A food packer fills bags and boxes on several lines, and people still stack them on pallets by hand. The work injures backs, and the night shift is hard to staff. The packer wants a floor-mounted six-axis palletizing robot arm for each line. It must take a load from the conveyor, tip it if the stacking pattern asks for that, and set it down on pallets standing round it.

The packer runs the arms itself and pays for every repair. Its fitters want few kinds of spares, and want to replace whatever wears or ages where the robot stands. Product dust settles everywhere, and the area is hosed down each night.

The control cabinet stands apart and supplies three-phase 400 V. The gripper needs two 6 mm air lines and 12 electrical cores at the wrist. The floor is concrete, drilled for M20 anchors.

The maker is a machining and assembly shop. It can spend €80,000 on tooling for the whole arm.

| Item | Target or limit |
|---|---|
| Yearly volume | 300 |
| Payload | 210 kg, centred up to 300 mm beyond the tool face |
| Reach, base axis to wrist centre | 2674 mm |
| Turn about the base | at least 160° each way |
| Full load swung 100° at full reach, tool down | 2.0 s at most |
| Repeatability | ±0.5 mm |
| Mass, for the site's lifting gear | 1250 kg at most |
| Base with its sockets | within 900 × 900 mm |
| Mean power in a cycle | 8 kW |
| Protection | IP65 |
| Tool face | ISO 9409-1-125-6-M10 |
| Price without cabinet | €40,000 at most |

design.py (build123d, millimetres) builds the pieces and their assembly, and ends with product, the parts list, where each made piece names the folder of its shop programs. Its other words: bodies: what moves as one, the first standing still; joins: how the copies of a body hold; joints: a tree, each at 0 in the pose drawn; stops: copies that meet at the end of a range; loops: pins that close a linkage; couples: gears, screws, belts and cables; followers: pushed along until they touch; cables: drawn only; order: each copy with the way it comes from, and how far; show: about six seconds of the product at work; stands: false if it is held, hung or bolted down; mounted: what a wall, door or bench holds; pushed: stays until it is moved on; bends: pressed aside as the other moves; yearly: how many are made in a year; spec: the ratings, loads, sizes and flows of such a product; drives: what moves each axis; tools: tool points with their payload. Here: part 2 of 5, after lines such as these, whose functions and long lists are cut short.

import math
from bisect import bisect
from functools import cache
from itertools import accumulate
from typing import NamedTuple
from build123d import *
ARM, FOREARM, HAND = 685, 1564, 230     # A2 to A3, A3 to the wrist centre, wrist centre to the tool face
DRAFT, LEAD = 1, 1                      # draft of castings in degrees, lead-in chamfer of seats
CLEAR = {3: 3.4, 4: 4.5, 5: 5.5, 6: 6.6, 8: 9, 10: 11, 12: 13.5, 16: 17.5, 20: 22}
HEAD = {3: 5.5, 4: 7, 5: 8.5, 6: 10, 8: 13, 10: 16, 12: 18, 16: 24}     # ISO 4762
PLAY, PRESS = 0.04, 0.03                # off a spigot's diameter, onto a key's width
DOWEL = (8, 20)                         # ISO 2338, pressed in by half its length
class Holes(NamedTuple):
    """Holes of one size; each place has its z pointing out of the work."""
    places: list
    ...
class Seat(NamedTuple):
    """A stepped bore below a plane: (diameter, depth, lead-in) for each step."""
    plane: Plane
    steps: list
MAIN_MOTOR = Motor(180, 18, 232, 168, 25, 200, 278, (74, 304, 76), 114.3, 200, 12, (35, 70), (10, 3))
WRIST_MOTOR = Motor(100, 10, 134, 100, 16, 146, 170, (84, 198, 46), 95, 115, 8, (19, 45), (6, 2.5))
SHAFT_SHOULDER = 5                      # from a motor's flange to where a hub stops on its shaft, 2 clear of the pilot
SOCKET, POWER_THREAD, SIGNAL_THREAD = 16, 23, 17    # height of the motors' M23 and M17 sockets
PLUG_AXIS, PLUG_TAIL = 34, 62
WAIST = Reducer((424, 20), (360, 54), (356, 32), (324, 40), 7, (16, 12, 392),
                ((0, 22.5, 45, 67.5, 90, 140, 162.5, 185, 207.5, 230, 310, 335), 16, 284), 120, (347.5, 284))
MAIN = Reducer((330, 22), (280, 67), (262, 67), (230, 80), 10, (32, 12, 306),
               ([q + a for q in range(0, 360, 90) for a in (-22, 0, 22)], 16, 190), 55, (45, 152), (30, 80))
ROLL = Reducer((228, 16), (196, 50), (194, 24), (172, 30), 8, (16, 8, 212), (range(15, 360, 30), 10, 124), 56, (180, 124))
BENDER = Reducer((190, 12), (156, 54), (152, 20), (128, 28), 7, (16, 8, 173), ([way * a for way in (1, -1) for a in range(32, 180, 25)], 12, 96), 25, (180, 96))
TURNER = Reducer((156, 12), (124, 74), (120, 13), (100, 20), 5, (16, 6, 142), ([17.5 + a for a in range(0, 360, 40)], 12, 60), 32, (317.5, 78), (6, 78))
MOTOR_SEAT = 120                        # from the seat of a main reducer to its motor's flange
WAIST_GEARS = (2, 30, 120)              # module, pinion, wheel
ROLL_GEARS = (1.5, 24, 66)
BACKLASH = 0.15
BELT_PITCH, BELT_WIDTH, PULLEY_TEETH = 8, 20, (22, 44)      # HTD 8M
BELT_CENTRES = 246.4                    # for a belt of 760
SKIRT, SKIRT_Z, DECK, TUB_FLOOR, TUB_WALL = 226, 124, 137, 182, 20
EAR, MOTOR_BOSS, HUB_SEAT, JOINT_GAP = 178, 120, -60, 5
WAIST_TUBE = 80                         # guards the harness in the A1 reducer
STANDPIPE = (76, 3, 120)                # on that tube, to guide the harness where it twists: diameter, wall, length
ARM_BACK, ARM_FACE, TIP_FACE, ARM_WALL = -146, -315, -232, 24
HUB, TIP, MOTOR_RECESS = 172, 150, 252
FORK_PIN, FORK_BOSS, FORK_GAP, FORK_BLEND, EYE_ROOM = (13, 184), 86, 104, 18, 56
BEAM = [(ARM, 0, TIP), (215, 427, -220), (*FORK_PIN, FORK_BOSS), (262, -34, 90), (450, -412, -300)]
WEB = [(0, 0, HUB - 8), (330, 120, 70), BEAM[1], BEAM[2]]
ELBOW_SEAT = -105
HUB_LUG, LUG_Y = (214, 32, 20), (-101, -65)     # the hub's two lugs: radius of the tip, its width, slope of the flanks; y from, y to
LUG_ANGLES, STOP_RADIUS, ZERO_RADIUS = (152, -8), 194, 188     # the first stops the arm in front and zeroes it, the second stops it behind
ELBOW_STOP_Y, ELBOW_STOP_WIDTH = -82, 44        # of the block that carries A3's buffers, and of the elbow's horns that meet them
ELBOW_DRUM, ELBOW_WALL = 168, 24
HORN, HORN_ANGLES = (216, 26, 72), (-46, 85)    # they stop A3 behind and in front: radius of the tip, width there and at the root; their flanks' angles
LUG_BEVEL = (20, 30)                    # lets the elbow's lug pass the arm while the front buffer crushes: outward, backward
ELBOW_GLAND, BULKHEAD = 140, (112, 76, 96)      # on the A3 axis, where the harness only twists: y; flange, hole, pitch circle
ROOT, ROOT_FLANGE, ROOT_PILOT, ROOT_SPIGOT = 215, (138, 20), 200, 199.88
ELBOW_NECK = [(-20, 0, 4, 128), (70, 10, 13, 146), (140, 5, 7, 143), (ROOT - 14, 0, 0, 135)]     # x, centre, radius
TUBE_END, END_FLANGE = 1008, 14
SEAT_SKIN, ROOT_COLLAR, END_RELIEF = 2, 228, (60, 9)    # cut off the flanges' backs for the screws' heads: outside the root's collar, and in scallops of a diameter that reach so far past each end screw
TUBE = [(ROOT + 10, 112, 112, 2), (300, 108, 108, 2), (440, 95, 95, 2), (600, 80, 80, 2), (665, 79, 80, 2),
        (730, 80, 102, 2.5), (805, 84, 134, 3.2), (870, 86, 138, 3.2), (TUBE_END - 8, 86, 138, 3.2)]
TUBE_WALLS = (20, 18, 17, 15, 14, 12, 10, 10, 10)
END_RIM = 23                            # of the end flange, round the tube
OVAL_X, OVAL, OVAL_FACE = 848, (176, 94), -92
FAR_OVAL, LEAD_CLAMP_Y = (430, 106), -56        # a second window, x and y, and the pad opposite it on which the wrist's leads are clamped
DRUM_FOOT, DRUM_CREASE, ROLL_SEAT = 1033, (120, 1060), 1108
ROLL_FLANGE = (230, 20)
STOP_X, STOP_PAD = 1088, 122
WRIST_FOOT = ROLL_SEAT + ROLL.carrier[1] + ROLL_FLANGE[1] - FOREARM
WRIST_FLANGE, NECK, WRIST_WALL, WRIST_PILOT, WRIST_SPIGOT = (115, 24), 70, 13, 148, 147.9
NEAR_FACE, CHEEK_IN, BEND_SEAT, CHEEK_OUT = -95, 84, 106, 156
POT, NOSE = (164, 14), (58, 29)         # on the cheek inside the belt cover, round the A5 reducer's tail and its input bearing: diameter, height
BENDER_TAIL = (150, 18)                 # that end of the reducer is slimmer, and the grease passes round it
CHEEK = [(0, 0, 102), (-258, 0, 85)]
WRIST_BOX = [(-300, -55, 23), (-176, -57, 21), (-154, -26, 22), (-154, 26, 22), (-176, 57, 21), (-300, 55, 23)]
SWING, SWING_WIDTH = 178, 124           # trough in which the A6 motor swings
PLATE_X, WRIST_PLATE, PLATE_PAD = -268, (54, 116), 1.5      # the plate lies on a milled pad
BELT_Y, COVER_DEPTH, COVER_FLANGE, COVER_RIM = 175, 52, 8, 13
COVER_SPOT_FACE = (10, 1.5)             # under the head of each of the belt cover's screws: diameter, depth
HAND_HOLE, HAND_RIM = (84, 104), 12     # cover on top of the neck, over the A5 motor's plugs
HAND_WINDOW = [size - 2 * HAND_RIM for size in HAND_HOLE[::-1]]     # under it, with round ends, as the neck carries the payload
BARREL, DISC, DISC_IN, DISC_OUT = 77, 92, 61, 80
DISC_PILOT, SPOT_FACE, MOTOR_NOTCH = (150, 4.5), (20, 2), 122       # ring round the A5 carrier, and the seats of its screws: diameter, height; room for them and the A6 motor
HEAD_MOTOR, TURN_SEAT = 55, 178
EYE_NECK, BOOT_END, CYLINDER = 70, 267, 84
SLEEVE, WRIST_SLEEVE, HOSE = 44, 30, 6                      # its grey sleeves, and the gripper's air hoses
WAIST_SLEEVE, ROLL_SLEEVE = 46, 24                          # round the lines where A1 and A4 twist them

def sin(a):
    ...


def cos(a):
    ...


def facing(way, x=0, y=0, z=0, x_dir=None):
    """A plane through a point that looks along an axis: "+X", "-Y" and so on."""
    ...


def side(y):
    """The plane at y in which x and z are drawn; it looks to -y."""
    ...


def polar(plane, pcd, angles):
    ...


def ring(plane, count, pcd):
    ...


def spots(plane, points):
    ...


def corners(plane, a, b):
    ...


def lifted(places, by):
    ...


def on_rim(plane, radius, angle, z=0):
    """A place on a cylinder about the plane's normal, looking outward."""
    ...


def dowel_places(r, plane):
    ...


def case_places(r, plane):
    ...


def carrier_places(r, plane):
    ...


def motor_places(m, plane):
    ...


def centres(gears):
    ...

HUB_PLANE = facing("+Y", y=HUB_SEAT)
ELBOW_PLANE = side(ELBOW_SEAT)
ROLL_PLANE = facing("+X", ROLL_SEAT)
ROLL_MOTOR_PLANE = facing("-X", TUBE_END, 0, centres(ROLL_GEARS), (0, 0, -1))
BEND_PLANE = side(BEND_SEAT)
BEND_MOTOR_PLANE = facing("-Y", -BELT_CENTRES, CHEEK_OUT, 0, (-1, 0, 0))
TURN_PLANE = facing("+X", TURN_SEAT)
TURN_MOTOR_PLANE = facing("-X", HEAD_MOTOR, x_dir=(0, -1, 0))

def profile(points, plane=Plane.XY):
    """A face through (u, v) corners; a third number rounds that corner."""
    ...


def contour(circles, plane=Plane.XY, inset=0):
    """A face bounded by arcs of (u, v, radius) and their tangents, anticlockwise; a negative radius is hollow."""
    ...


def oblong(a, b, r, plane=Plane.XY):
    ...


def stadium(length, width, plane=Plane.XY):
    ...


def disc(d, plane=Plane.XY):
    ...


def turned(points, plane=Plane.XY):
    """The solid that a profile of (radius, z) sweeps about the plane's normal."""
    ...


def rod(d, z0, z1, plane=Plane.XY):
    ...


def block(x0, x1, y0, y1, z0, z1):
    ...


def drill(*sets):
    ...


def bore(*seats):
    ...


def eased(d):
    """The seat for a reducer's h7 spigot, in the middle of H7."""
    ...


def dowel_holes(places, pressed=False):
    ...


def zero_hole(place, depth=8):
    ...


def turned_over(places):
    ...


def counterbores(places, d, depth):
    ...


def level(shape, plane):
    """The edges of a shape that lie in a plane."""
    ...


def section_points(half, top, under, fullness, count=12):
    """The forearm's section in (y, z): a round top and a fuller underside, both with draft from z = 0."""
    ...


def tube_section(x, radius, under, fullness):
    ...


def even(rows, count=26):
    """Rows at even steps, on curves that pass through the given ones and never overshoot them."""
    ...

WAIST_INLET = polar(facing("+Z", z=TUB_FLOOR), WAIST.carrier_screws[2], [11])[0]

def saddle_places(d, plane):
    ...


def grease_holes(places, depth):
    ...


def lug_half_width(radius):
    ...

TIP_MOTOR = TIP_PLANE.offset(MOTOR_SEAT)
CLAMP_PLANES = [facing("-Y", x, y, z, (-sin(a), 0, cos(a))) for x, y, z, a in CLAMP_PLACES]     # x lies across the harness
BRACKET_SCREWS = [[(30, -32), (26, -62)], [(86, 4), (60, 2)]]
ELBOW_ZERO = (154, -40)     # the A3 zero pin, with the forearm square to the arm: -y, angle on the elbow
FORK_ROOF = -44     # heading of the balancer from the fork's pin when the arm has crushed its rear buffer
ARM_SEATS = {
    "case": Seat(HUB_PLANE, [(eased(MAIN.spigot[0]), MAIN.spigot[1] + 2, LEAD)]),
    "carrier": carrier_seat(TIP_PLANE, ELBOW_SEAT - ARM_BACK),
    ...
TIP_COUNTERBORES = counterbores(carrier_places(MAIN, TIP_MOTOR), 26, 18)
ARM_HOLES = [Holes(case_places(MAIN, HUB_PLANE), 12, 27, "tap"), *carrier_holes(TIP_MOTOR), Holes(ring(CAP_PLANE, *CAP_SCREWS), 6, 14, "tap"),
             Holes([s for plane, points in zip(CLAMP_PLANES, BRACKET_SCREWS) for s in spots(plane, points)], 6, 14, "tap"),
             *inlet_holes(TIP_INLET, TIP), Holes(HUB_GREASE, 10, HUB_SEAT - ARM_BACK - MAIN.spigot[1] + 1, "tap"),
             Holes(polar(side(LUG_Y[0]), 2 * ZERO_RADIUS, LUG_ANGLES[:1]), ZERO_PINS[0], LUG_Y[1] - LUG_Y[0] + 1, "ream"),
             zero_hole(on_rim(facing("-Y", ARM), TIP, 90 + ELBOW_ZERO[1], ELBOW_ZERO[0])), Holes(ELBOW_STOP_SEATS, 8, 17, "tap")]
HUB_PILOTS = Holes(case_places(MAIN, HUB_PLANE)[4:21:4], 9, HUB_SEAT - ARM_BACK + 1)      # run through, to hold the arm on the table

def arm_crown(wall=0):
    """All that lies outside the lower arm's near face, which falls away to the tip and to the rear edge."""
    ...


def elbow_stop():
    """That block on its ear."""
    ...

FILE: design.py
@cache
def arm_body():
    """The beam, with the hub, its lugs, its web and A3's stop on the far side."""
    with BuildPart() as p:
        extrude(contour(BEAM, side(ARM_BACK)), 190, taper=DRAFT)
        add(arm_crown(), mode=Mode.SUBTRACT)
        fillet(p.faces().sort_by(SortBy.AREA)[-3:].sort_by(Axis.Y)[0].edges(), 12)
        extrude(contour(WEB, side(ARM_BACK)), -40, taper=32)
        add(turned([(0, ARM_BACK - HUB_SEAT), (HUB + 1, ARM_BACK - HUB_SEAT), (HUB - 1, 0), (0, 0)], HUB_PLANE))
        (tip, width, _), root = HUB_LUG, HUB - 12
        for a in LUG_ANGLES:
            flanks = [(root, -lug_half_width(root)), (tip, -width / 2, 6), (tip, width / 2, 6), (root, lug_half_width(root))]
            extrude(profile(flanks, Plane(side(LUG_Y[0]).location * Rot(0, 0, a))), LUG_Y[0] - LUG_Y[1])
        for plane, (a, b) in zip(CLAMP_PLANES, BRACKET_SCREWS):     # pads for the harness brackets
            extrude(contour([(*a, 11), (*b, 11)], plane.offset(-22)), 22, taper=3)
        add(elbow_stop())
    return p.part


def fork_gap():
    """The slot between hub and cheek in which the balancer swings."""
    x, z = FORK_PIN
    far = (x + 560 * cos(FORK_ROOF), z + 560 * sin(FORK_ROOF))
    outline = [(x, z, EYE_ROOM), (-60, z + 38, -16), (-230, z + 8, 20), (-230, -300, 20), (*far, CYLINDER / 2 + 4), (x + 190, z + 88, -150)]
    with BuildPart() as p:
        extrude(contour(outline, side(ARM_BACK)), FORK_GAP)
        fillet(level(p.part, side(ARM_BACK)) + level(p.part, side(ARM_BACK - FORK_GAP)), FORK_BLEND)
        extrude(contour(outline, side(ARM_BACK), 4) - contour(WEB, side(ARM_BACK), -2), FORK_BLEND)     # beyond the web the blend ends in a blunt lip
    return p.part


@cache
def arm_room():
    """The beam's hollow, with the two openings that carry its core."""
    inside = [(528, -76, 18), (ARM, 0, -150), (548, 120, 18), (156, 169, 20), (410, -64, 28)]
    with BuildPart() as p:
        extrude(contour(inside, side(ARM_BACK - ARM_WALL)), 150)
        add(arm_crown(ARM_WALL + 10), mode=Mode.SUBTRACT)
        extrude(stadium(66, 44, Plane((150, -205, 170), x_dir=(cos(14), 0, -sin(14)), z_dir=(sin(14), 0, cos(14)))), 90)
        extrude(stadium(110, 70, facing("+Y", 450, ARM_BACK - ARM_WALL - 1, 20, (0, 0, 1))), 60, taper=2)
    return p.part


def tip_recess():
    return turned([(0, 3), (MOTOR_RECESS / 2, 3, 5), (MOTOR_RECESS / 2 + 3, 80), (0, 80)], TIP_MOTOR)


def make_lower_arm():
    with BuildPart() as p:
        add(arm_body())
        for room in (fork_gap(), arm_room(), tip_recess()):
            add(room, mode=Mode.SUBTRACT)
        bore(*ARM_SEATS.values(), *TIP_COUNTERBORES)
        drill(*ARM_HOLES, HUB_PILOTS)
    return p.part


# ---- Elbow housing ----
ROOT_PLANE = facing("+X", ROOT)
GLAND_PLANE = facing("+Y", y=ELBOW_GLAND)
ELBOW_LUG = Plane(Rot(0, 37, 0) * facing("+Z", 180, -120, -17).location)
BUFFER_PLANE = Plane(ELBOW_LUG.location * Pos(4, -10, 34))
ROOT_SCREWS = ring(ROOT_PLANE, 20, 250)
ROOT_DOWEL = polar(ROOT_PLANE, 250, [0])
ELBOW_GREASE = on_rim(ELBOW_PLANE, ELBOW_DRUM - 0.5, 180, -MAIN.spigot[1] - 3)      # the outlet of A3, behind its reducer
ELBOW_RIBS, ELBOW_RIB = (142, 122), [(120, 125), (120, 152), (165, 150, 20), (ROOT - 16, 138), (ROOT - 16, 125)]     # on the neck: angles, and outline as (x, radius)
ELBOW_SEATS = {
    "face": Seat(ELBOW_PLANE.offset(60), [(MAIN.flange[0] + 8, 60, 0)]),
    "case": Seat(ELBOW_PLANE, [(eased(MAIN.spigot[0]), MAIN.spigot[1] + 6, LEAD)]),
    "root": Seat(ROOT_PLANE, [(ROOT_PILOT, 8, LEAD)]),
    "bulkhead": Seat(GLAND_PLANE.offset(17), [(BULKHEAD[0] + 8, 17, 0)]),
}
ELBOW_HOLES = [Holes(case_places(MAIN, ELBOW_PLANE), 12, 27, "tap"), Holes(ROOT_SCREWS, 10, 23, "tap"), dowel_holes(ROOT_DOWEL, True),
               Holes(ring(GLAND_PLANE, 4, BULKHEAD[2]), 5, 12, "tap"), Holes([BUFFER_PLANE.location], 6, 12, "tap"), *grease_holes([ELBOW_GREASE], 30),
               zero_hole(on_rim(side(0), 205, ELBOW_ZERO[1], ELBOW_ZERO[0]), 40)]


def elbow_shell(wall):
    """The drum about A3 with its domed far side, and the neck to the forearm."""
    r, back = ELBOW_DRUM - wall, -MAIN.spigot[1] - 18 if wall else 0
    drum = turned([(0, back), (r - 2 * (not wall), back), (r, ELBOW_SEAT), (r - 1, -150, 110 - wall), (95 - wall / 2, -240 + wall, 50), (0, -240 + wall)], ELBOW_PLANE)
    if wall:
        neck = turned([(0, 20), (120, 20), (122, 140, 60), (ROOT_PILOT / 2 - 6, 178), (ROOT_PILOT / 2 - 6, ROOT + 30), (0, ROOT + 30)], facing("+X"))
        return drum + (neck - rod(MAIN.flange[0] + 30, back, 60, ELBOW_PLANE))
    neck = Solid.make_loft([Wire.make_circle(radius, facing("+X", x, y, z, (0, 0, -1))) for x, y, z, radius in ELBOW_NECK]) + rod(2 * ROOT_FLANGE[0], -16, 0, ROOT_PLANE)
    return drum + (neck - rod(MAIN.flange[0] + 2, 0, 60, ELBOW_PLANE))


@cache
def elbow_body():
    with BuildPart() as p:
        add(elbow_shell(0))
        add(turned([(0, -12), (BULKHEAD[0] / 2 + 4, -12), (BULKHEAD[0] / 2 + 2, 0), (0, 0)], GLAND_PLANE))
        for a in ELBOW_RIBS:
            extrude(profile(ELBOW_RIB, Plane(Rot(a, 0, 0))), 4, both=True)
        with BuildPart() as lug:        # it reaches over the lower arm's rim, for the zero pin
            with Locations(ELBOW_LUG):
                Box(40, 84, 34, align=(Align.CENTER, Align.CENTER, Align.MIN))
                with Locations((-12, 44, 0)):
                    Box(56, 60, 34, align=(Align.CENTER, Align.CENTER, Align.MIN))
            fillet(lug.edges().filter_by(Axis.Y), 4)
            edge = Plane(ELBOW_LUG.location * facing("-Y", -20, ARM_BACK + 4 - ELBOW_LUG.origin.Y, 34).location)
            extrude(profile([(0, 0), (LUG_BEVEL[0], 0), (0, -LUG_BEVEL[1])], edge), 30, mode=Mode.SUBTRACT)
        (tip, narrow, wide), root, foot = HORN, ELBOW_DRUM - 16, ELBOW_DRUM - 3
        for a, way in zip(HORN_ANGLES, (1, -1)):
            horn = [(root, -10 * way), (foot, -10 * way), (foot, 0, 8), (tip, 0, 3), (tip, way * narrow, 6), (root, way * wide)]
            extrude(profile(horn, Plane(side(ELBOW_STOP_Y).location * Rot(0, 0, a))), ELBOW_STOP_WIDTH / 2, both=True)
    return p.part


@cache
def elbow_room():
    """The hollow through which the harness runs, walled off from the reducer's grease."""
    return elbow_shell(ELBOW_WALL) + rod(BULKHEAD[1], -45, 30, GLAND_PLANE)


def make_elbow_housing():
    with BuildPart() as p:
        add(elbow_body())
        add(elbow_room(), mode=Mode.SUBTRACT)
        bore(*ELBOW_SEATS.values())
        drill(*ELBOW_HOLES)
    return p.part


# ---- Forearm tube and roll drum ----
END_PLANE = facing("+X", TUBE_END)
OVAL_PLANE = facing("-Y", OVAL_X, OVAL_FACE)
FAR_OVAL_PLANE, LEAD_CLAMP = facing("+Y", *FAR_OVAL), facing("+Y", FAR_OVAL[0], LEAD_CLAMP_Y, 0, (0, 0, 1))
OVALS = (OVAL_PLANE, FAR_OVAL_PLANE)
OVAL_SCREWS = [q for plane in OVALS for q in corners(plane, OVAL[0] - OVAL[1], OVAL[1] - 16)]
END_MARKS = [[(round(q.X), round(q.Y)) for q in points] for points, _ in section_points(TUBE[-1][1] + 13, TUBE[-1][1] + 13, TUBE[-1][2] + 13, TUBE[-1][3], 16)]
END_SCREWS = spots(END_PLANE, END_MARKS[0][1::2] + END_MARKS[1][1::2])
END_NORMALS = [Vector(0, b[1] - a[1], a[0] - b[0]).normalized() * way for marks, way in zip(END_MARKS, (1, -1)) for a, b in zip(marks[::2], marks[2::2])]
END_DOWELS = spots(END_PLANE, END_MARKS[0][::16])
MOTOR_FLAT, MOTOR_FLAT_HEIGHT = facing("+Z", 884, 0, 112), 29       # over the A4 motor
PAD_BOSSES = [facing("-Z", x, 0, -top).location for x, top in ((441, 116), (777, 104))]      # for the user's hoses
TUBE_HOLES = [Holes(lifted(ROOT_SCREWS, ROOT_FLANGE[1]), CLEAR[10], ROOT_FLANGE[1] + 1), Holes(END_SCREWS, CLEAR[8], END_FLANGE),
              Holes(END_DOWELS, 8, 10, "ream"), Holes(OVAL_SCREWS, 5, 10, "tap"), Holes(PAD_BOSSES, 6, 9, "tap"), dowel_holes(turned_over(ROOT_DOWEL)),
              Holes(saddle_places(ROLL_SLEEVE, LEAD_CLAMP), 4, 10, "tap")]
END_SCALLOPS = [q.position + n * (END_RELIEF[0] / 2 - END_RELIEF[1]) - (END_FLANGE, 0, 0) for q, n in zip(END_SCREWS, END_NORMALS)]
MOTOR_RELIEFS = counterbores([q for q in turned_over(motor_places(WRIST_MOTOR, ROLL_MOTOR_PLANE)) if q.position.Z > centres(ROLL_GEARS)], 28, 13)       # for the A4 motor's corners


def end_flange(x):
    _, radius, under, fullness = TUBE[-1]
    return Face(tube_section(x, radius + END_RIM, under + END_RIM, fullness))


@cache
def tube_body():
    with BuildPart() as p:
        add(Solid.make_loft([tube_section(*row) for row in even(TUBE)]))
        r, t = ROOT_FLANGE
        add(turned([(0, -6), (ROOT_SPIGOT / 2 - LEAD, -6), (ROOT_SPIGOT / 2, -5), (ROOT_SPIGOT / 2, 0), (r, 0), (r, t),
                    (ROOT_COLLAR / 2, t), (ROOT_COLLAR / 2, t + SEAT_SKIN), (ROOT_COLLAR / 2 - 4, t + SEAT_SKIN + 6), (0, t + SEAT_SKIN + 6)], ROOT_PLANE))
        extrude(end_flange(TUBE_END), END_FLANGE + SEAT_SKIN, (-1, 0, 0))
        extrude(stadium(*OVAL, OVAL_PLANE), -36)
        extrude(stadium(*OVAL, FAR_OVAL_PLANE), -36)
        extrude(stadium(186, 84, MOTOR_FLAT), MOTOR_FLAT_HEIGHT, taper=6)
        for place in PAD_BOSSES:
            add(turned([(0, -28), (15, -28), (11, 0, 2), (0, 0)], Plane(place)))
    return p.part


@cache
def tube_room():
    rows = [(ROOT - 40, *TUBE[0][1:]), *TUBE[1:-1], (TUBE_END + 40, *TUBE[-1][1:])]
    inside = [(x, r - wall, under - wall, n) for (x, r, under, n), wall in zip(rows, TUBE_WALLS)]
    with BuildPart() as p:
        add(Solid.make_loft([tube_section(*row) for row in even(inside)]))
        extrude(stadium(ROLL_SLEEVE + 40, 22, LEAD_CLAMP), -30, taper=-5, mode=Mode.SUBTRACT)
    return p.part


def oval_windows():
    return [Solid.extrude(stadium(OVAL[0] - 32, OVAL[1] - 32, plane.offset(-45)), plane.z_dir * 90) for plane in OVALS]


def make_forearm_tube():
    with BuildPart() as p:
        add(tube_body())
        add(tube_room(), mode=Mode.SUBTRACT)
        add(oval_windows(), mode=Mode.SUBTRACT)
        add([rod(END_RELIEF[0], 0, SEAT_SKIN + 1, facing("-X", *centre)) for centre in END_SCALLOPS], mode=Mode.SUBTRACT)
        bore(*MOTOR_RELIEFS)
        drill(*TUBE_HOLES)
    return p.part


DRUM_FLOOR = TUBE_END + 18
STOP_PLANE = facing("+Z", STOP_X, 0, STOP_PAD)
STOP_SCREWS = spots(STOP_PLANE, [(0, -26), (0, 26)])
GAUGE_PLANE = facing("+Z", (TUBE_END + DRUM_FOOT) / 2, 0, TUBE[-1][2] + END_RIM + 1)      # takes the A4 zeroing gauge
DRUM_GREASE = [on_rim(ROLL_PLANE, DRUM_CREASE[0] + 6, a, -ROLL.spigot[1] - 6) for a in (-90, 0)]      # inlet on top
DRUM_SEATS = {
    "case": Seat(ROLL_PLANE, [(eased(ROLL.spigot[0]), ROLL.spigot[1] + 2, LEAD)]),
    "seal": Seat(facing("+X", DRUM_FLOOR), [(47, 7, 0.5), (36, 19, 0)]),
    "motor": Seat(ROLL_MOTOR_PLANE, [(WRIST_MOTOR.pilot, 4, 0.5), (44, 19, 0)]),
}
DRUM_HOLES = [Holes(case_places(ROLL, ROLL_PLANE), 8, 16, "tap"), Holes(turned_over(END_SCREWS), 8, 14, "tap"),
              dowel_holes(turned_over(END_DOWELS)), Holes(motor_places(WRIST_MOTOR, ROLL_MOTOR_PLANE), 8, 17, "tap"),
              Holes(STOP_SCREWS, 6, 12, "tap"), *grease_holes(DRUM_GREASE, 34), Holes(spots(GAUGE_PLANE, [(0, -10), (0, 10)]), 5, 7, "tap")]


@cache
def drum_body():
    r, x = DRUM_CREASE
    with BuildPart() as p:
        extrude(end_flange(TUBE_END), DRUM_FOOT - TUBE_END, (1, 0, 0))
        add(turned([(0, DRUM_FOOT - 4), (105, DRUM_FOOT - 4), (r, x - 6, 4), (r, x + 6, 3), (r - 4, x + 10), (r - 5, ROLL_SEAT), (0, ROLL_SEAT)], facing("+X")))
        extrude(oblong(32, 72, 6, STOP_PLANE), -16)
        add([turned([(0, -20), (12, -20), (10, 0, 1.5), (0, 0)], Plane(place)) for place in DRUM_GREASE])
        extrude(oblong(DRUM_FOOT - TUBE_END - 2, 56, 4, GAUGE_PLANE), -10)
    return p.part


def drum_room():
    """The A4 gears' room."""
    r = ROLL.spigot[0] / 2 - 3
    return turned([(0, DRUM_FLOOR), (r - 7, DRUM_FLOOR, 2), (r, DRUM_FOOT, 2), (r, ROLL_SEAT + 10), (0, ROLL_SEAT + 10)], facing("+X"))


def make_roll_drum():
    with BuildPart() as p:
        add(drum_body())
        add(drum_room(), mode=Mode.SUBTRACT)
        bore(*DRUM_SEATS.values())
        drill(*DRUM_HOLES)
    return p.part


# ---- Wrist body, belt cover and head ----
FOOT_PLANE = facing("+X", WRIST_FOOT)
WRIST_PCD, WRIST_ANGLES = 208, (58, 74, 90, 106, 122, 168, 180, 192, 238, 254, 270, 286, 302)      # where a straight driver passes the box and the cheek
WRIST_SCREWS = polar(FOOT_PLANE, WRIST_PCD, WRIST_ANGLES)
WRIST_WASHER, WASHER_SEAT = (20, 10.5, 2), (186, 3)     # ISO 7089; the flange's back is cut flat outside that diameter, so deep
CHEEK_PLANE = facing("+Y", y=CHEEK_OUT)
COVER_POINTS = [(94, 0), (13, -93), (13, 93), (-124, -86), (-124, 86), (-258, -77), (-258, 77), (-335, 0)]
MOTOR_PLATE_POINTS = [(-308, -26), (-308, 26), (-180, -16), (-180, 16)]     # the last two lie between the belt's spans
PLATE_PLANE = facing("-Y", PLATE_X, NEAR_FACE - PLATE_PAD)
PLATE_SCREWS = corners(PLATE_PLANE, WRIST_PLATE[0] - 12, WRIST_PLATE[1] - 12)
PLATE_CLAMP = Plane(PLATE_PLANE.location * Pos(42, 0) * Rot(0, 0, 90))
GUARD_PLANE = Plane(Pos(WRIST_BOX[2][0] + WRIST_BOX[2][2], CHEEK_IN) * Rot(0, 0, -DRAFT) * facing("+X", 0, -160).location)
GUARD_POINTS = [(0, -15), (0, 7)]
HAND_PLANE = facing("-Z", -328, 0, -78.5)
HAND_SCREWS = corners(HAND_PLANE, HAND_HOLE[0] - HAND_RIM, HAND_HOLE[1] - HAND_RIM)
WRIST_GREASE = [on_rim(BEND_PLANE, CHEEK[0][2] - 0.5, a, -40) for a in (-70, 70)]
WRIST_SEATS = {
    "foot": Seat(FOOT_PLANE.reverse(), [(WRIST_PILOT, 5, LEAD)]),
    "case": Seat(side(CHEEK_IN), [(BENDER.flange[0] + 4, BEND_SEAT - CHEEK_IN, 0), (BENDER.spigot[0], BEND_SEAT - CHEEK_IN + BENDER.spigot[1] + 3, LEAD)]),
    "bearing": Seat(CHEEK_PLANE.offset(NOSE[1]), [(41.99, 12, 0.5), (37, 20, 0.5), (30, 23, 0)]),     # 6004, K7, and the lip seal behind it
}
WRIST_HOLES = [Holes(lifted(WRIST_SCREWS, WRIST_FLANGE[1]), CLEAR[10], WRIST_FLANGE[1] + 1), Holes(case_places(BENDER, BEND_PLANE), 8, 21, "tap"),
               Holes(spots(CHEEK_PLANE, COVER_POINTS), 5, 14, "tap"), Holes(spots(CHEEK_PLANE, MOTOR_PLATE_POINTS), 6, 14, "tap"),
               Holes(PLATE_SCREWS + saddle_places(WRIST_SLEEVE, PLATE_CLAMP), 4, 16, "tap"), Holes(HAND_SCREWS, 4, 18, "tap"), Holes(spots(GUARD_PLANE, GUARD_POINTS), 4, 11, "tap"),
               *grease_holes(WRIST_GREASE, 25), dowel_holes(turned_over(polar(FOOT_PLANE, WRIST_PCD, [0]))), zero_hole(on_rim(BEND_PLANE, CHEEK[0][2], -90, -12))]


def plate_outline(plane=Plane.XY):
    """The wrist's connector plate, with a tab for the harness clamp."""
    a, b = WRIST_PLATE[0] / 2, WRIST_PLATE[1] / 2
    return profile([(-a, -b, 3), (a, -b, 3), (a, -32, 2), (a + 24, -32, 3), (a + 24, 32, 3), (a, 32, 2), (a, b, 3), (-a, b, 3)], plane)


def wrist_neck(wall, x0, x1):
    half = NECK - wall
    return Solid.extrude(profile([(-half, -half, 16), (half, -half, 34), (half, half, 34), (-half, half, 16)], facing("+X", x0)), (x1 - x0, 0, 0))


def wrist_box(wall):
    """The box round the A5 motor, bevelled toward the neck and hollowed toward the head for the A6 motor's swing."""
    with BuildPart() as p:
        extrude(contour(WRIST_BOX, side(CHEEK_IN), wall), CHEEK_IN - NEAR_FACE - wall, taper=DRAFT)
        if not wall:
            fillet(level(p.part, side(NEAR_FACE)), 6)
        bevel = [(PLATE_X - 30 + wall / 2, NEAR_FACE + wall), (-330, 4 - NECK + 1.4 * wall), (-330, NEAR_FACE - 5), (PLATE_X - 30, NEAR_FACE - 5)]
        extrude(profile(bevel, Plane.XY.offset(-100)), 200, (0, 0, 1), mode=Mode.SUBTRACT)
        add(rod(2 * (SWING + wall), -CHEEK_IN, SWING_WIDTH / 2 + 6 * wall, side(0)), mode=Mode.SUBTRACT)
    return p.part

@cache
def wrist_body():
    r, t = WRIST_FLANGE
    with BuildPart() as p:
        extrude(contour(CHEEK, side(CHEEK_IN)), CHEEK_IN - CHEEK_OUT, taper=DRAFT)
        add(wrist_box(0))
        extrude(plate_outline(PLATE_PLANE), -PLATE_PAD - 1)
        add(wrist_neck(0, WRIST_FOOT + 5, -300))
        extrude(oblong(*HAND_HOLE, 6, HAND_PLANE), -26)
        add([rod(2 * r, 0, t, FOOT_PLANE), rod(WASHER_SEAT[0], t, t + WASHER_SEAT[1], FOOT_PLANE)])
        add(turned([(0, 0), (POT[0] / 2, 0), (POT[0] / 2, POT[1]), (NOSE[0] / 2 + 1, POT[1], 2), (NOSE[0] / 2, NOSE[1]), (0, NOSE[1])], CHEEK_PLANE))
        rib = [(-104, CHEEK_IN), (-SWING - 3, CHEEK_IN), (-SWING - 3, SWING_WIDTH / 2 - 4)]
        extrude(profile(rib), 22, both=True)
        extrude(profile([(-140, NEAR_FACE + 4), (-108, NEAR_FACE + 4, 4), (-108, NEAR_FACE + 22, 4), (-140, NEAR_FACE + 28)], Plane.XY.offset(18)), 8)      # beside the guard
        add(turned([(0, -3), (12, -3), (9, 4, 1), (0, 4)], facing("+Z", -340, 0, NECK)))
    return p.part


@cache
def wrist_room():
    """Room for the A5 motor and the leads, open to the foot, the belt side, the hand hole and the connector plate."""
    m = WRIST_MOTOR
    with BuildPart() as p:
        add(wrist_box(WRIST_WALL))
        add(wrist_neck(WRIST_WALL + 3, WRIST_FOOT - 30, -290))
        extrude(oblong(m.square + 6, m.square + 6, 14, BEND_MOTOR_PLANE.offset(-30)), 110)
        extrude(oblong(50, 34, 8, Plane(BEND_MOTOR_PLANE.offset(-30).location * Pos(m.square / 2 - 4, 0))), 140)      # way in for its power socket
        extrude(oblong(WRIST_PLATE[0] - 20, WRIST_PLATE[1] - 24, 8, PLATE_PLANE.offset(-20)), 50)
        extrude(stadium(*HAND_WINDOW, Plane(HAND_PLANE.offset(-45).location * Rot(0, 0, 90))), 65)
        extrude(oblong(66, 134, 12, side(CHEEK_OUT + 30).shift_origin((-135, CHEEK_OUT + 30, 0))), 78)
    return p.part


def make_wrist_body():
    with BuildPart() as p:
        add(wrist_body())
        add(wrist_room(), mode=Mode.SUBTRACT)
        bore(*WRIST_SEATS.values())
        drill(*WRIST_HOLES)
    return p.part


COVER_SPOT_FACES = counterbores(spots(CHEEK_PLANE.offset(COVER_FLANGE), COVER_POINTS), *COVER_SPOT_FACE)
COVER_HOLES = [Holes(spots(CHEEK_PLANE.offset(COVER_FLANGE - COVER_SPOT_FACE[1]), COVER_POINTS), CLEAR[5], COVER_FLANGE)]


def cover_pan(wall):
    with BuildPart() as p:
        extrude(contour(CHEEK, side(CHEEK_OUT), COVER_RIM + wall), wall - COVER_DEPTH, taper=3 * DRAFT)
        fillet(level(p.part, side(CHEEK_OUT + COVER_DEPTH - wall)), 24 - wall)
    return p.part


def cover_body():
    with BuildPart() as p:
        extrude(contour(CHEEK, side(CHEEK_OUT), 1.5), -COVER_FLANGE, taper=2 * DRAFT)
        add(cover_pan(0))
    return p.part


def make_belt_cover():
    with BuildPart() as p:
        add(cover_body())
        add(cover_pan(4), mode=Mode.SUBTRACT)
        bore(*COVER_SPOT_FACES)
        drill(*COVER_HOLES)
    return p.part


HEAD_PAD = facing("-Y", 120, -BARREL - 5)
HEAD_PAD_SCREWS = [(-10, 0), (10, 0)]
HEAD_GREASE = [facing("-Z", 92, 0, -BARREL - 3).location]
PILOT_PLANE = facing("+Y", y=DISC_OUT + DISC_PILOT[1])
HEAD_SPOT_FACES = counterbores(carrier_places(BENDER, side(DISC_IN)), *SPOT_FACE)
HEAD_SEATS = {
    "case": Seat(TURN_PLANE, [(TURNER.spigot[0], TURNER.spigot[1] + 2, LEAD), (WRIST_MOTOR.pilot, TURN_SEAT - HEAD_MOTOR + 1, 0)]),
    "carrier": Seat(PILOT_PLANE, [(BENDER.carrier[0], PILOT_PLANE.origin.Y - BEND_SEAT + BENDER.carrier[1], 0.5)]),
}
BACK_FACE = (138, 8)    # the A6 motor's seat, cut from behind the pilot bore: diameter, width
HEAD_HOLES = [Holes(case_places(TURNER, TURN_PLANE), 6, 16, "tap"), Holes(motor_places(WRIST_MOTOR, TURN_MOTOR_PLANE), 8, 18, "tap"),
              Holes(carrier_places(BENDER, facing("+Y", y=DISC_OUT - 2)), CLEAR[BENDER.carrier_screws[1]], DISC_OUT - DISC_IN - 2), Holes(spots(HEAD_PAD, HEAD_PAD_SCREWS), 5, 10, "tap"),
              *grease_holes(HEAD_GREASE, 34), dowel_holes(turned_over(dowel_places(BENDER, BEND_PLANE.offset(BENDER.carrier[1])))),
              zero_hole(on_rim(side(DISC_IN + 9), DISC - 1, -90)), zero_hole(on_rim(TURN_PLANE, BARREL + 1, -90, -10))]


@cache
def head_body():
    """The barrel round the A6 reducer, flowing into the disc that the A5 reducer carries."""
    with BuildPart() as p:
        extrude(contour([(0, 0, DISC), (95, 0, 62)], side(0)), -DISC_OUT, taper=DRAFT)
        fillet(level(p.part, side(DISC_OUT)), 4)
        extrude(disc(DISC_PILOT[0], PILOT_PLANE), -DISC_PILOT[1], taper=-3)
        extrude(profile([(HEAD_MOTOR - 3, -1), (-52, DISC_IN), (-110, DISC_IN), (-110, -1)]), 110, both=True, mode=Mode.SUBTRACT)
        add(turned([(0, HEAD_MOTOR - 3), (BARREL + 3, HEAD_MOTOR - 3, 4), (BARREL + 3, 92, 20), (BARREL - 6, 122, 20), (BARREL - 6, 146, 6), (BARREL + 1, 156, 4), (BARREL + 1, TURN_SEAT), (0, TURN_SEAT)], facing("+X")))
        extrude(oblong(110, MOTOR_NOTCH, 2, facing("+X", HEAD_MOTOR - 3, DISC_IN - 55)), -160, mode=Mode.SUBTRACT)
        extrude(oblong(36, 24, 5, HEAD_PAD), -18)
        for way in (1, -1):     # pockets in the flanks
            extrude(stadium(54, 18, facing("+Z" if way > 0 else "-Z", 34, 52, way * (DISC - 16))), 30, taper=-10, mode=Mode.SUBTRACT)
    return p.part


def make_head():
    with BuildPart() as p:
        add(head_body())
        add(rod(BACK_FACE[0], 0, BACK_FACE[1], TURN_MOTOR_PLANE), mode=Mode.SUBTRACT)
        bore(*HEAD_SEATS.values(), *HEAD_SPOT_FACES)
        drill(*HEAD_HOLES)
    return p.part


# ---- Bought: motors and plugs ----
def motor_section(m, size, plane):
    """A square with its corners scooped out for the fixing screws."""
    reach = m.body / math.sqrt(2) - 0.36 * m.notch
    return oblong(size, size, 4, plane) - [disc(2 * m.notch, Plane(p)) for p in ring(plane, 4, 2 * reach)]


def socket_planes(m):
    """Where the power plug and the encoder plug seat."""
    return (Plane((m.body / 2 + 4, 0, m.stator - 18), x_dir=(0, 1, 0), z_dir=(1, 0, 0)),
            Plane((m.encoder[2], 0, (m.brake + m.encoder[1]) / 2), x_dir=(0, 1, 0), z_dir=(1, 0, 0)))


def motor_stator(m):
    with BuildPart() as p:
        extrude(oblong(m.square, m.square, 2) & disc(m.corner), m.flange)
        add(rod(m.pilot - PLAY, -3, 0))
        extrude(motor_section(m, m.body - 4, Plane.XY.offset(m.flange)), m.stator - m.flange)
        for z0, z1 in ((m.flange, m.flange + 0.12 * m.stator), (0.92 * m.stator, m.stator)):     # end shields
            extrude(motor_section(m, m.body, Plane.XY.offset(z0)), z1 - z0)
        for way in ring(Plane.XY, 4, 0):        # flutes along the sides
            for v in (-0.2, 0.2):
                add(way * Rot(0, 0, 45) * block(m.body / 2 - 4, m.body / 2, v * m.body - 2, v * m.body + 2, m.flange + 0.12 * m.stator, 0.92 * m.stator), mode=Mode.SUBTRACT)
        plane = socket_planes(m)[0]
        extrude(oblong(30, 30, 3, plane), -8)
        add(rod(POWER_THREAD, 0, SOCKET - 4, plane))
        extrude(oblong(0.16 * m.body, 0.16 * m.stator, 1, facing("+X", m.body / 2 - 2, 0, 0.5 * m.stator)), 0.8)       # rating plate
        d = m.shaft[0]
        add(turned([(0, -4), (d / 2 + 2.55, -4), (d / 2 + 2.55, m.flange + 10), (0.29 * m.body, m.flange + 10), (0.29 * m.body, m.stator - 20),
                    (d / 2 + 0.05, m.stator - 20), (d / 2 + 0.05, m.stator), (0, m.stator)]), mode=Mode.SUBTRACT)
        drill(Holes(motor_places(m, Plane.XY.offset(m.flange)), CLEAR[m.screw], m.flange))
    return p.part


def motor_rotor(m):
    (d, length), (width, high), r = m.shaft, m.key, 0.29 * m.body - 1
    with BuildPart() as p:
        add(turned([(0, -length), (d / 2 - 1, -length), (d / 2, 1 - length), (d / 2, -SHAFT_SHOULDER), (d / 2 + 2.5, -SHAFT_SHOULDER), (d / 2 + 2.5, m.flange + 10.1), (r, m.flange + 10.1),
                    (r, m.stator - 20.1), (d / 2, m.stator - 20.1), (d / 2, m.brake - 2), (0, m.brake - 2)]))
        add(block(0, d / 2 + high, -width / 2 + 0.01, width / 2 - 0.01, 3 - length, -12))      # ISO 773 key
    return p.part


def motor_brake(m):
    seam, head = m.brake - (m.brake - m.stator) // 3, HEAD[m.screw // 2 - 1]
    with BuildPart() as p:
        extrude(motor_section(m, m.body - 3, Plane.XY.offset(m.stator)), m.brake - m.stator - 2)
        for z0, z1 in ((m.stator + 2, seam - 1), (seam, m.brake)):      # housing and rear cover
            extrude(motor_section(m, m.body, Plane.XY.offset(z0)), z1 - z0)
        chamfer(level(p.part, Plane.XY.offset(m.brake)), 1.5)
        with BuildSketch(Plane.XY.offset(m.brake)):     # the cover's sunk screws
            with PolarLocations(0, 4), Locations((m.body / 2 - head - 1, m.body / 2 - 1.6 * m.notch)):
                Circle(0.6 * head)
                Circle(0.5 * head, mode=Mode.SUBTRACT)
                RegularPolygon(0.3 * head, 6)
        extrude(amount=-3, mode=Mode.SUBTRACT)
        add(rod(m.shaft[0] + 1, m.stator, m.brake), mode=Mode.SUBTRACT)
    return p.part


def motor_encoder(m):
    d, top, reach = m.encoder
    with BuildPart() as p:
        add(turned([(0, m.brake), (d / 2, m.brake), (d / 2, top - 4, 3), (d / 2 - 10, top - 4), (d / 2 - 12, top), (0, top)]))
        add(block(0, reach, -15, 15, m.brake, top - 2))
        add(rod(SIGNAL_THREAD, 0, SOCKET - 4, socket_planes(m)[1]))
    return p.part


def motor_cap():
    with BuildPart() as p:
        add(turned([(0, 0), (13, 0), (13, 3, 1.5), (0, 3)]))
        add(block(-5, 5, -1, 1, 2, 3), mode=Mode.SUBTRACT)
    return p.part


def angle_plug(thread):
    """A keyed round plug with a coupling nut; its lead leaves along +x."""
    r = thread / 2 + 2
    with BuildPart() as p:
        add(turned([(thread / 2, 0), (r, 0), (r, 16), (r - 2, 17), (r - 2, PLUG_AXIS + r - 3, 5), (0, PLUG_AXIS + r - 3), (0, SOCKET - 3), (thread / 2, SOCKET - 3)]))
        add(turned([(0, 0), (r - 4, 0), (r - 4, 22), (r - 2, 22), (r - 2, PLUG_TAIL - 14), (r - 4, PLUG_TAIL - 12), (r - 5, PLUG_TAIL), (0, PLUG_TAIL)], facing("+X", z=PLUG_AXIS - 4)))
    return p.part


def straight_plug(thread, length=PLUG_AXIS):
    r = thread / 2 + 2
    with BuildPart() as p:
        add(turned([(thread / 2, 0), (r, 0), (r, 16), (r - 2, 17), (r - 2, length - 4), (r - 4.5, length), (0, length), (0, SOCKET - 3), (thread / 2, SOCKET - 3)]))
    return p.part


# ---- Bought: reducers ----
def races(r):
    """The lower faces of the two main bearings, and their width."""
    width = 2 * r.race
    return (8 - r.spigot[1], r.neck[1] - 3 - width), width


def groove(r):
    """The O-ring in a reducer's spigot: bore, cord, height."""
    cord = 4 if r.spigot[0] > 200 else 3
    return r.spigot[0] - 1.6 * cord, cord, -9


BACK_PLATE, BACK_WINDOWS = 3, (6, 60, 150)      # of a main reducer: thickness; count, diameter and pitch circle of the windows that its grease passes


def reducer_case(r):
    c, (low, high), width = r.carrier[0] / 2, *races(r)
    bottom, out, (inner, cord, z) = -r.spigot[1], (r.spigot[0] - PLAY) / 2, groove(r)
    inside = [(c + 0.05, r.neck[1]), (c + 0.05, high + width), (c + r.race / 2, high + width), (c + r.race / 2, high), (c - r.race + 0.1, high),
              (c - r.race + 0.1, low + width), (c + r.race / 2, low + width), (c + r.race / 2, low), (c + 0.05, low), (c + 0.05, bottom)]
    tail = [(BENDER_TAIL[0] / 2, bottom), (BENDER_TAIL[0] / 2, bottom + BENDER_TAIL[1] - 3), (out, bottom + BENDER_TAIL[1])] if r is BENDER else [(out - 1, bottom), (out, bottom + 1)]
    outside = [*tail, (out, z - 0.7 * cord), (inner / 2, z - 0.7 * cord), (inner / 2, z + 0.7 * cord), (out, z + 0.7 * cord), (out, 0),
               (r.flange[0] / 2, 0), (r.flange[0] / 2, r.flange[1]), (r.neck[0] / 2, r.flange[1]), (r.neck[0] / 2, r.neck[1])]
    with BuildPart() as p:
        add(turned(inside + outside))
        if r is MAIN:
            add(rod(2 * c + 1, bottom, bottom + BACK_PLATE))
            add([rod(BACK_WINDOWS[1], bottom, bottom + BACK_PLATE, Plane(q)) for q in ring(Plane.XY, BACK_WINDOWS[0], BACK_WINDOWS[2])], mode=Mode.SUBTRACT)
        drill(Holes(case_places(r, Plane.XY.offset(r.flange[1])), CLEAR[r.case_screws[1]], r.flange[1]))
    return p.part


def reducer_bearing(r):
    c, width = r.carrier[0] / 2, races(r)[1]
    with BuildPart() as p:
        add(turned([(c - r.race + 0.05, 0, 0.5), (c + r.race / 2, 0, 0.5), (c + r.race / 2, width, 0.5), (c - r.race + 0.05, width, 0.5)]))
    return p.part


def carrier_depth(r):
    return 2 * r.carrier_screws[1] + 4


def collar(r):
    """Where the input gear is held in the carrier: from, to."""
    return -16, -4


def reducer_carrier(r):
    c, (low, high), width = (r.carrier[0] - PLAY) / 2, *races(r)
    bottom, top, i, (z0, z1) = 1 - r.spigot[1] + BACK_PLATE * (r is MAIN), r.carrier[1], r.input / 2 + 0.05, collar(r)
    with BuildPart() as p:
        add(turned([(i, bottom), (c, bottom), (c, low - 0.05), (c - r.race, low - 0.05), (c - r.race, high + width + 0.05), (c, high + width + 0.05), (c, top - 1), (c - 1, top),
                    (i, top), (i, z1 + 0.05), (i + 4, z1 + 0.05), (i + 4, z0 - 0.05), (i, z0 - 0.05)]))
        places, size = carrier_places(r, Plane.XY.offset(top)), r.carrier_screws[1]
        if r is WAIST:
            drill(Holes(places, CLEAR[size], top - bottom))
            add([rod(25, bottom - top, WAIST_HEADS - top, Plane(q)) for q in places], mode=Mode.SUBTRACT)
            inlet, floor = Pos(0, 0, -TUB_FLOOR) * WAIST_INLET, WAIST_HEADS + 6
            add([rod(10, floor - 6, top, Plane(inlet)), rod(10, floor - 6, top, Plane(inlet * Pos(-50, 0))), rod(8, 0, 50, Plane(inlet * facing("-X", z=floor).location))], mode=Mode.SUBTRACT)
        else:
            add([rod(size, -carrier_depth(r), 0, Plane(q)) for q in places], mode=Mode.SUBTRACT)
        add([rod(DOWEL[0], top - DOWEL[1] / 2, top, Plane(q)) for q in dowel_places(r, Plane.XY)], mode=Mode.SUBTRACT)
        if r.ways:
            add([rod(r.ways[0], bottom, top, Plane(q)) for q in polar(Plane.XY, r.ways[1], (37.5, 157.5, 277.5))], mode=Mode.SUBTRACT)
    return p.part


WAIST_HEADS = -36       # where the A1 carrier's screws bear


def keyway(m, z0, z1):
    return block(0, m.shaft[0] / 2 + m.key[1] + 0.3, -m.key[0] / 2, m.key[0] / 2, z0, z1)


def input_gear(r, m, far, near, motor):
    """A reducer's input gear, bored for the motor whose flange lies at z = motor."""
    i, (z0, z1) = r.input / 2, collar(r)
    end = motor + math.copysign(m.shaft[1] + 1, far - near)
    with BuildPart() as p:
        add(rod(r.input, min(far, near), max(far, near)))
        chamfer(p.edges().filter_by(GeomType.CIRCLE), LEAD)
        add(rod(r.input + 7.9, z0, z1))
        add([rod(m.shaft[0] + 0.02, min(end, near), max(end, near)), keyway(m, min(end, near), max(end, near))], mode=Mode.SUBTRACT)
    return p.part


def make_main_input():
    return input_gear(MAIN, MAIN_MOTOR, 4 - MAIN.spigot[1], MOTOR_SEAT - SHAFT_SHOULDER, MOTOR_SEAT)


def make_turn_input():
    return input_gear(TURNER, WRIST_MOTOR, 10, HEAD_MOTOR - TURN_SEAT + SHAFT_SHOULDER, HEAD_MOTOR - TURN_SEAT)


PULLEY_KEY, KEY_SEAT = (6, 6, 10), 6.5      # ISO 773
SHIM, END_WASHER, END_SCREW = (27, 20.2, 2), (28, 4), (6, 16)       # the screw clamps the pulley, the shim and the bearing's inner ring on the shaft
INPUT_END = BEND_SEAT - BELT_Y - BELT_WIDTH - 2.5


def make_bend_input():
    """The A5 reducer's input shaft, with a journal of 20, a keyseat for the pulley and a thread in its end."""
    journal, end, r = BEND_SEAT - CHEEK_OUT - NOSE[1] + 12, INPUT_END, BENDER.input / 2
    with BuildPart() as p:
        add(turned([(0, 10), (r, 10), (r, journal + 0.5), (r - 0.5, journal), (10, journal), (10, end + 0.5), (9.5, end), (0, end)]))
        add(rod(BENDER.input + 7.9, *collar(BENDER)))
        add(block(KEY_SEAT, 10, (PRESS - PULLEY_KEY[1]) / 2, (PULLEY_KEY[1] - PRESS) / 2, end + 0.5, end + 0.5 + PULLEY_KEY[2]), mode=Mode.SUBTRACT)
        add(rod(END_SCREW[0], end, end + END_SCREW[1]), mode=Mode.SUBTRACT)
    return p.part


def make_pulley_key():
    with BuildPart() as p:
        Box(*PULLEY_KEY, align=(Align.MIN, Align.CENTER, Align.MIN))
    return p.part


SLEEVES = {"waist": (WAIST, 86, WAIST.carrier[1] + 12, 103, 6), "roll": (ROLL, 38, -ROLL.spigot[1] - 6, 47, 4)}    # reducer, bore, face, pitch circle, screws


def input_sleeve(name):
    """The hollow input gear of the A1 or A4 reducer; the centre gear is screwed to its face."""
    r, inside, face, pcd, size = SLEEVES[name]
    far = -26 if face > 0 else 14
    with BuildPart() as p:
        add(rod(r.input, min(face, far), max(face, far)))
        add(rod(r.input + 7.9, *collar(r)))
        add(rod(inside, min(face, far), max(face, far)), mode=Mode.SUBTRACT)
        add([rod(size, -3 * size, 0, Plane(q)) for q in sleeve_places(name)], mode=Mode.SUBTRACT)
    return p.part


def sleeve_places(name):
    _, _, face, pcd, _ = SLEEVES[name]
    return ring(facing("+Z" if face > 0 else "-Z", z=face), 6, pcd)


def gear_outline(module, teeth, plane, phase=0):
    """Involute spur teeth, 20 degrees, with a tooth on +x when phase is 0."""
    pitch = module * teeth / 2
    base, tip, root = pitch * cos(20), pitch + module, pitch - 1.25 * module

    def half(radius):
        roll = math.acos(min(base / radius, 1))
        return math.degrees((math.pi * module - BACKLASH) / 4 / pitch + math.tan(math.radians(20)) - math.radians(20) - math.tan(roll) + roll)

    def at(radius, angle):
        return Vector(radius * cos(angle), radius * sin(angle))
    start = max(base, root)
    radii, edges = (start, (start + tip) / 2, tip), []
    for k in range(teeth):
        a, b = phase + 360 * k / teeth, phase + 360 * (k + 1) / teeth
        rise, fall = [at(q, a - half(q)) for q in radii], [at(q, a + half(q)) for q in radii[::-1]]
        gap = [fall[-1], *([at(root, a + half(start)), at(root, b - half(start))] if root < base else []), at(start, b - half(start))]
        edges += [Edge.make_three_point_arc(*rise), Edge.make_three_point_arc(rise[-1], at(tip, a), fall[0]), Edge.make_three_point_arc(*fall)]
        edges += [Edge.make_line(u, v) for u, v in zip(gap, gap[1:])]
    return plane * Face(Wire(edges))


# gears, motor, face width, length, hub, set screw
PINIONS = {"waist": (WAIST_GEARS, MAIN_MOTOR, 26, MAIN_MOTOR.shaft[1] - SHAFT_SHOULDER, 54, 8), "roll": (ROLL_GEARS, WRIST_MOTOR, 18, WRIST_MOTOR.shaft[1] - SHAFT_SHOULDER, 32, 5)}


def set_screw_place(hub, z):
    return facing("+Y", y=hub / 2, z=z).location


def pinion_holes(name):
    _, m, _, length, hub, screw = PINIONS[name]
    return [Holes([set_screw_place(hub, length - 12)], screw, (hub - m.shaft[0]) / 2 + 3, "tap")]


def pinion(name):
    (module, teeth, _), m, width, length, hub, _ = PINIONS[name]
    with BuildPart() as p:
        extrude(gear_outline(module, teeth, Plane.XY), width)
        add(turned([(0, width), (hub / 2, width), (hub / 2, length - 0.5), (hub / 2 - 0.5, length), (0, length)]))
        bore(Seat(Plane.XY.offset(length), [(m.shaft[0] + 0.01, length, 0.5)]))
        add(keyway(m, 0, length), mode=Mode.SUBTRACT)
        drill(*pinion_holes(name))
    return p.part


def make_a1_pinion():
    return pinion("waist")


def make_a4_pinion():
    return pinion("roll")


# gears, face width, web, diameter of the recess
WHEELS = {"waist": (WAIST_GEARS, 22, 10, 200), "roll": (ROLL_GEARS, 16, 8, 76)}
WHEEL_PILOT = 3


def wheel_holes(name):
    _, _, _, pcd, size = SLEEVES[name]
    return [Holes(ring(Plane.XY.offset(WHEELS[name][2]), 6, pcd), CLEAR[size], WHEELS[name][2] + WHEEL_PILOT)]


def centre_gear(name):
    """z = 0 lies on the input sleeve's face; a pilot centres it there."""
    ((module, _, teeth), width, web, recess), inside = WHEELS[name], SLEEVES[name][1]
    with BuildPart() as p:
        extrude(gear_outline(module, teeth, Plane.XY.offset(-WHEEL_PILOT)), width)
        bore(Seat(facing("-Z", z=-WHEEL_PILOT), [(SLEEVES[name][0].input + PLAY, WHEEL_PILOT, 0.5), (inside, width, 0)]),
             Seat(Plane.XY.offset(width - WHEEL_PILOT), [(recess, width - WHEEL_PILOT - web, 0)]))
        drill(*wheel_holes(name))
    return p.part


def make_a1_centre_gear():
    return centre_gear("waist")


def make_a4_centre_gear():
    return centre_gear("roll")


# teeth, bore, hub, length of the hub
PULLEYS = {"motor": (PULLEY_TEETH[0], WRIST_MOTOR.shaft[0], 44, 11), "input": (PULLEY_TEETH[1], 20, 0, 0)}
PULLEY_RECESS = (66, CHEEK_OUT + NOSE[1] + SHIM[2] - BELT_Y + 1)       # the input pulley reaches over the cheek's nose, so that the belt runs by the bearing
PULLEY_WIDTH, PULLEY_FLANGE = BELT_WIDTH + 2, 2
GROOVES = {22: (3.53, 2.68, 11.3, 0.87), 44: (3.61, 2.63, 7, 1.02)}     # ISO 13050 H8M, by the teeth: depth, radius at the bottom, flare of the flanks, radius at the tips


def pulley_radius(teeth):
    return round(teeth * BELT_PITCH / math.pi / 2 - 0.69, 2)


def groove_flank(teeth):
    """One side of the groove on +x: its bottom, the ends of its straight flank, and the middle and the end of the tip's round."""
    (depth, bottom, flare, tip), r = GROOVES[teeth], pulley_radius(teeth)
    along, across = Vector(cos(flare), sin(flare)), Vector(-sin(flare), cos(flare))
    foot = Vector(r - depth + bottom, 0) + across * bottom
    beside = foot + across * tip
    straight = math.sqrt(beside.dot(along) ** 2 - beside.dot(beside) + (r - tip) ** 2) - beside.dot(along)
    centre = beside + along * straight
    out = centre.normalized()
    return Vector(r - depth, 0), foot, foot + along * straight, centre + (out - across).normalized() * tip, out * r


def pulley_outline(teeth, plane):
    bottom, *left = groove_flank(teeth)
    right, edges = [Vector(q.X, -q.Y) for q in left], []
    land = [left[3], Vector(pulley_radius(teeth), 0).rotate(Axis.Z, 180 / teeth), right[3].rotate(Axis.Z, 360 / teeth)]
    for k in range(teeth):
        for points in (right[:0:-1], right[1::-1], [right[0], bottom, left[0]], left[:2], left[1:], land):
            points = [q.rotate(Axis.Z, 360 * k / teeth) for q in points]
            edges.append(Edge.make_three_point_arc(*points) if len(points) == 3 else Edge.make_line(*points))
    return plane * Face(Wire(edges))


def pulley_holes():
    _, inside, hub, _ = PULLEYS["motor"]
    return [Holes([set_screw_place(hub, 6.5)], 6, (hub - inside) / 2 + 3, "tap")]


def pulley(name):
    """z = 0 looks to the cheek; the motor's pulley has a hub there and its flange by the hub, the other a recess and its flange at the far side."""
    teeth, inside, hub, length = PULLEYS[name]
    r = pulley_radius(teeth)
    z0 = length + PULLEY_FLANGE * (name == "motor")
    flange, top = (length if name == "motor" else z0 + PULLEY_WIDTH), length + PULLEY_FLANGE + PULLEY_WIDTH
    with BuildPart() as p:
        extrude(pulley_outline(teeth, Plane.XY.offset(z0)), PULLEY_WIDTH)
        add(rod(2 * r + 8, flange, flange + PULLEY_FLANGE))
        if hub:
            add(rod(hub, 0, length))
            drill(*pulley_holes())
        bore(Seat(facing("-Z"), [(*PULLEY_RECESS, 0.5)] * (not hub) + [(inside + 0.01, top, 0.5)]))
        add(block(0, inside / 2 + 2.8, -3, 3, 0, top), mode=Mode.SUBTRACT)      # ISO 773, 6 wide
    return p.part


def make_motor_pulley():
    return pulley("motor")


def make_input_pulley():
    return pulley("input")


def make_end_washer():
    d, thick = END_WASHER
    with BuildPart() as p:
        add(rod(d, 0, thick))
        drill(Holes([Pos(0, 0, thick)], END_SCREW[0], thick + 1, "sink"))
    return p.part


def make_belt():
    circles = [(0, 0, pulley_radius(PULLEY_TEETH[1])), (-BELT_CENTRES, 0, pulley_radius(PULLEY_TEETH[0]))]
    with BuildPart() as p:
        extrude(contour(circles, inset=-2.4), BELT_WIDTH)
        extrude(contour(circles, inset=-0.02), BELT_WIDTH, mode=Mode.SUBTRACT)
    return p.part


# outside, bore, length below the flange, flange, its thickness, pitch circle, screws
TUBES = {"waist": (WAIST_TUBE, 70, 140, 104, 5, 92, 5), "roll": (35, 30, 136, 62, 4, 49, 4)}
COLLAR = (82, 20, 18)       # on the A1 tube, for the standpipe: diameter, height, depth of its socket


def tube_holes(name):
    *_, thick, pcd, size = TUBES[name]
    return [Holes(ring(Plane.XY.offset(thick), 4, pcd), CLEAR[size], thick + 1)]


def cable_tube(name):
    outside, inside, length, flange, thick, *_ = TUBES[name]
    o, i = (outside - PLAY) / 2, inside / 2
    mouth = [(i + 2, thick), (i, thick - 2)]
    if name == "waist":
        r, top, socket = COLLAR[0] / 2, thick + COLLAR[1], STANDPIPE[0] / 2 + 0.15
        mouth = [(r, thick), (r, top), (socket + 0.5, top), (socket, top - 0.5), (socket, top - COLLAR[2]), (i, top - COLLAR[2])]
    with BuildPart() as p:
        add(turned([(i + 1, -length), (o - 1, -length), (o, 1 - length), (o, 0), (flange / 2, 0), (flange / 2, thick), *mouth, (i, 1 - length)]))
        drill(*tube_holes(name))
    return p.part


def make_a1_cable_tube():
    return cable_tube("waist")


def make_standpipe():
    d, wall, length = STANDPIPE
    return plain_ring(d, d - 2 * wall, length)


def make_a4_cable_tube():
    return cable_tube("roll")


# ---- Flanges ----
ROLL_FLANGE_HOLES = [Holes(polar(Plane.XY.offset(ROLL_FLANGE[1]), WRIST_PCD, WRIST_ANGLES), 10, ROLL_FLANGE[1] + 4, "tap"),
                     Holes(carrier_places(ROLL, Plane.XY.offset(ROLL_FLANGE[1] - 8)), CLEAR[10], ROLL_FLANGE[1]),
                     Holes(ring(Plane.XY.offset(ROLL_FLANGE[1] - 8), 4, TUBES["roll"][5]), 4, ROLL_FLANGE[1] - 5, "tap"),
                     Holes(dowel_places(ROLL, Plane.XY.offset(ROLL_FLANGE[1] - 8)), DOWEL[0], ROLL_FLANGE[1], "ream"), dowel_holes(polar(Plane.XY.offset(ROLL_FLANGE[1]), WRIST_PCD, [0]), True),
                     zero_hole(on_rim(Plane.XY, ROLL_FLANGE[0] / 2, 82, ROLL_FLANGE[1] / 2)),       # for the gauge that is screwed to the drum
                     Holes([on_rim(Plane.XY, ROLL_FLANGE[0] / 2, a, ROLL_FLANGE[1] / 2) for a in (262, 278)], 6, 12, "tap")]       # for the A4 limiter's dog


def make_roll_flange():
    """Between the A4 carrier, on which z = 0 lies, and the wrist body."""
    (d, t), pilot = ROLL_FLANGE, WRIST_SPIGOT / 2
    with BuildPart() as p:
        add(turned([(0, -4), (d / 2 - 24, -4), (d / 2 - 24, 0), (d / 2 - 1, 0), (d / 2, 1), (d / 2, t - 1), (d / 2 - 1, t), (pilot, t), (pilot, t + 3), (pilot - 1, t + 4), (0, t + 4)]))
        bore(Seat(facing("-Z", z=-4), [(ROLL.carrier[0], 4, 0.5)]), Seat(Plane.XY.offset(t + 4), [(142, 12, 0), (TUBES["roll"][0], t + 8, 0.5)]))
        drill(*ROLL_FLANGE_HOLES)
    return p.part


TOOL_THICK = HAND - TURN_SEAT - TURNER.carrier[1]
TOOL_FACE = Plane.XY.offset(TOOL_THICK)
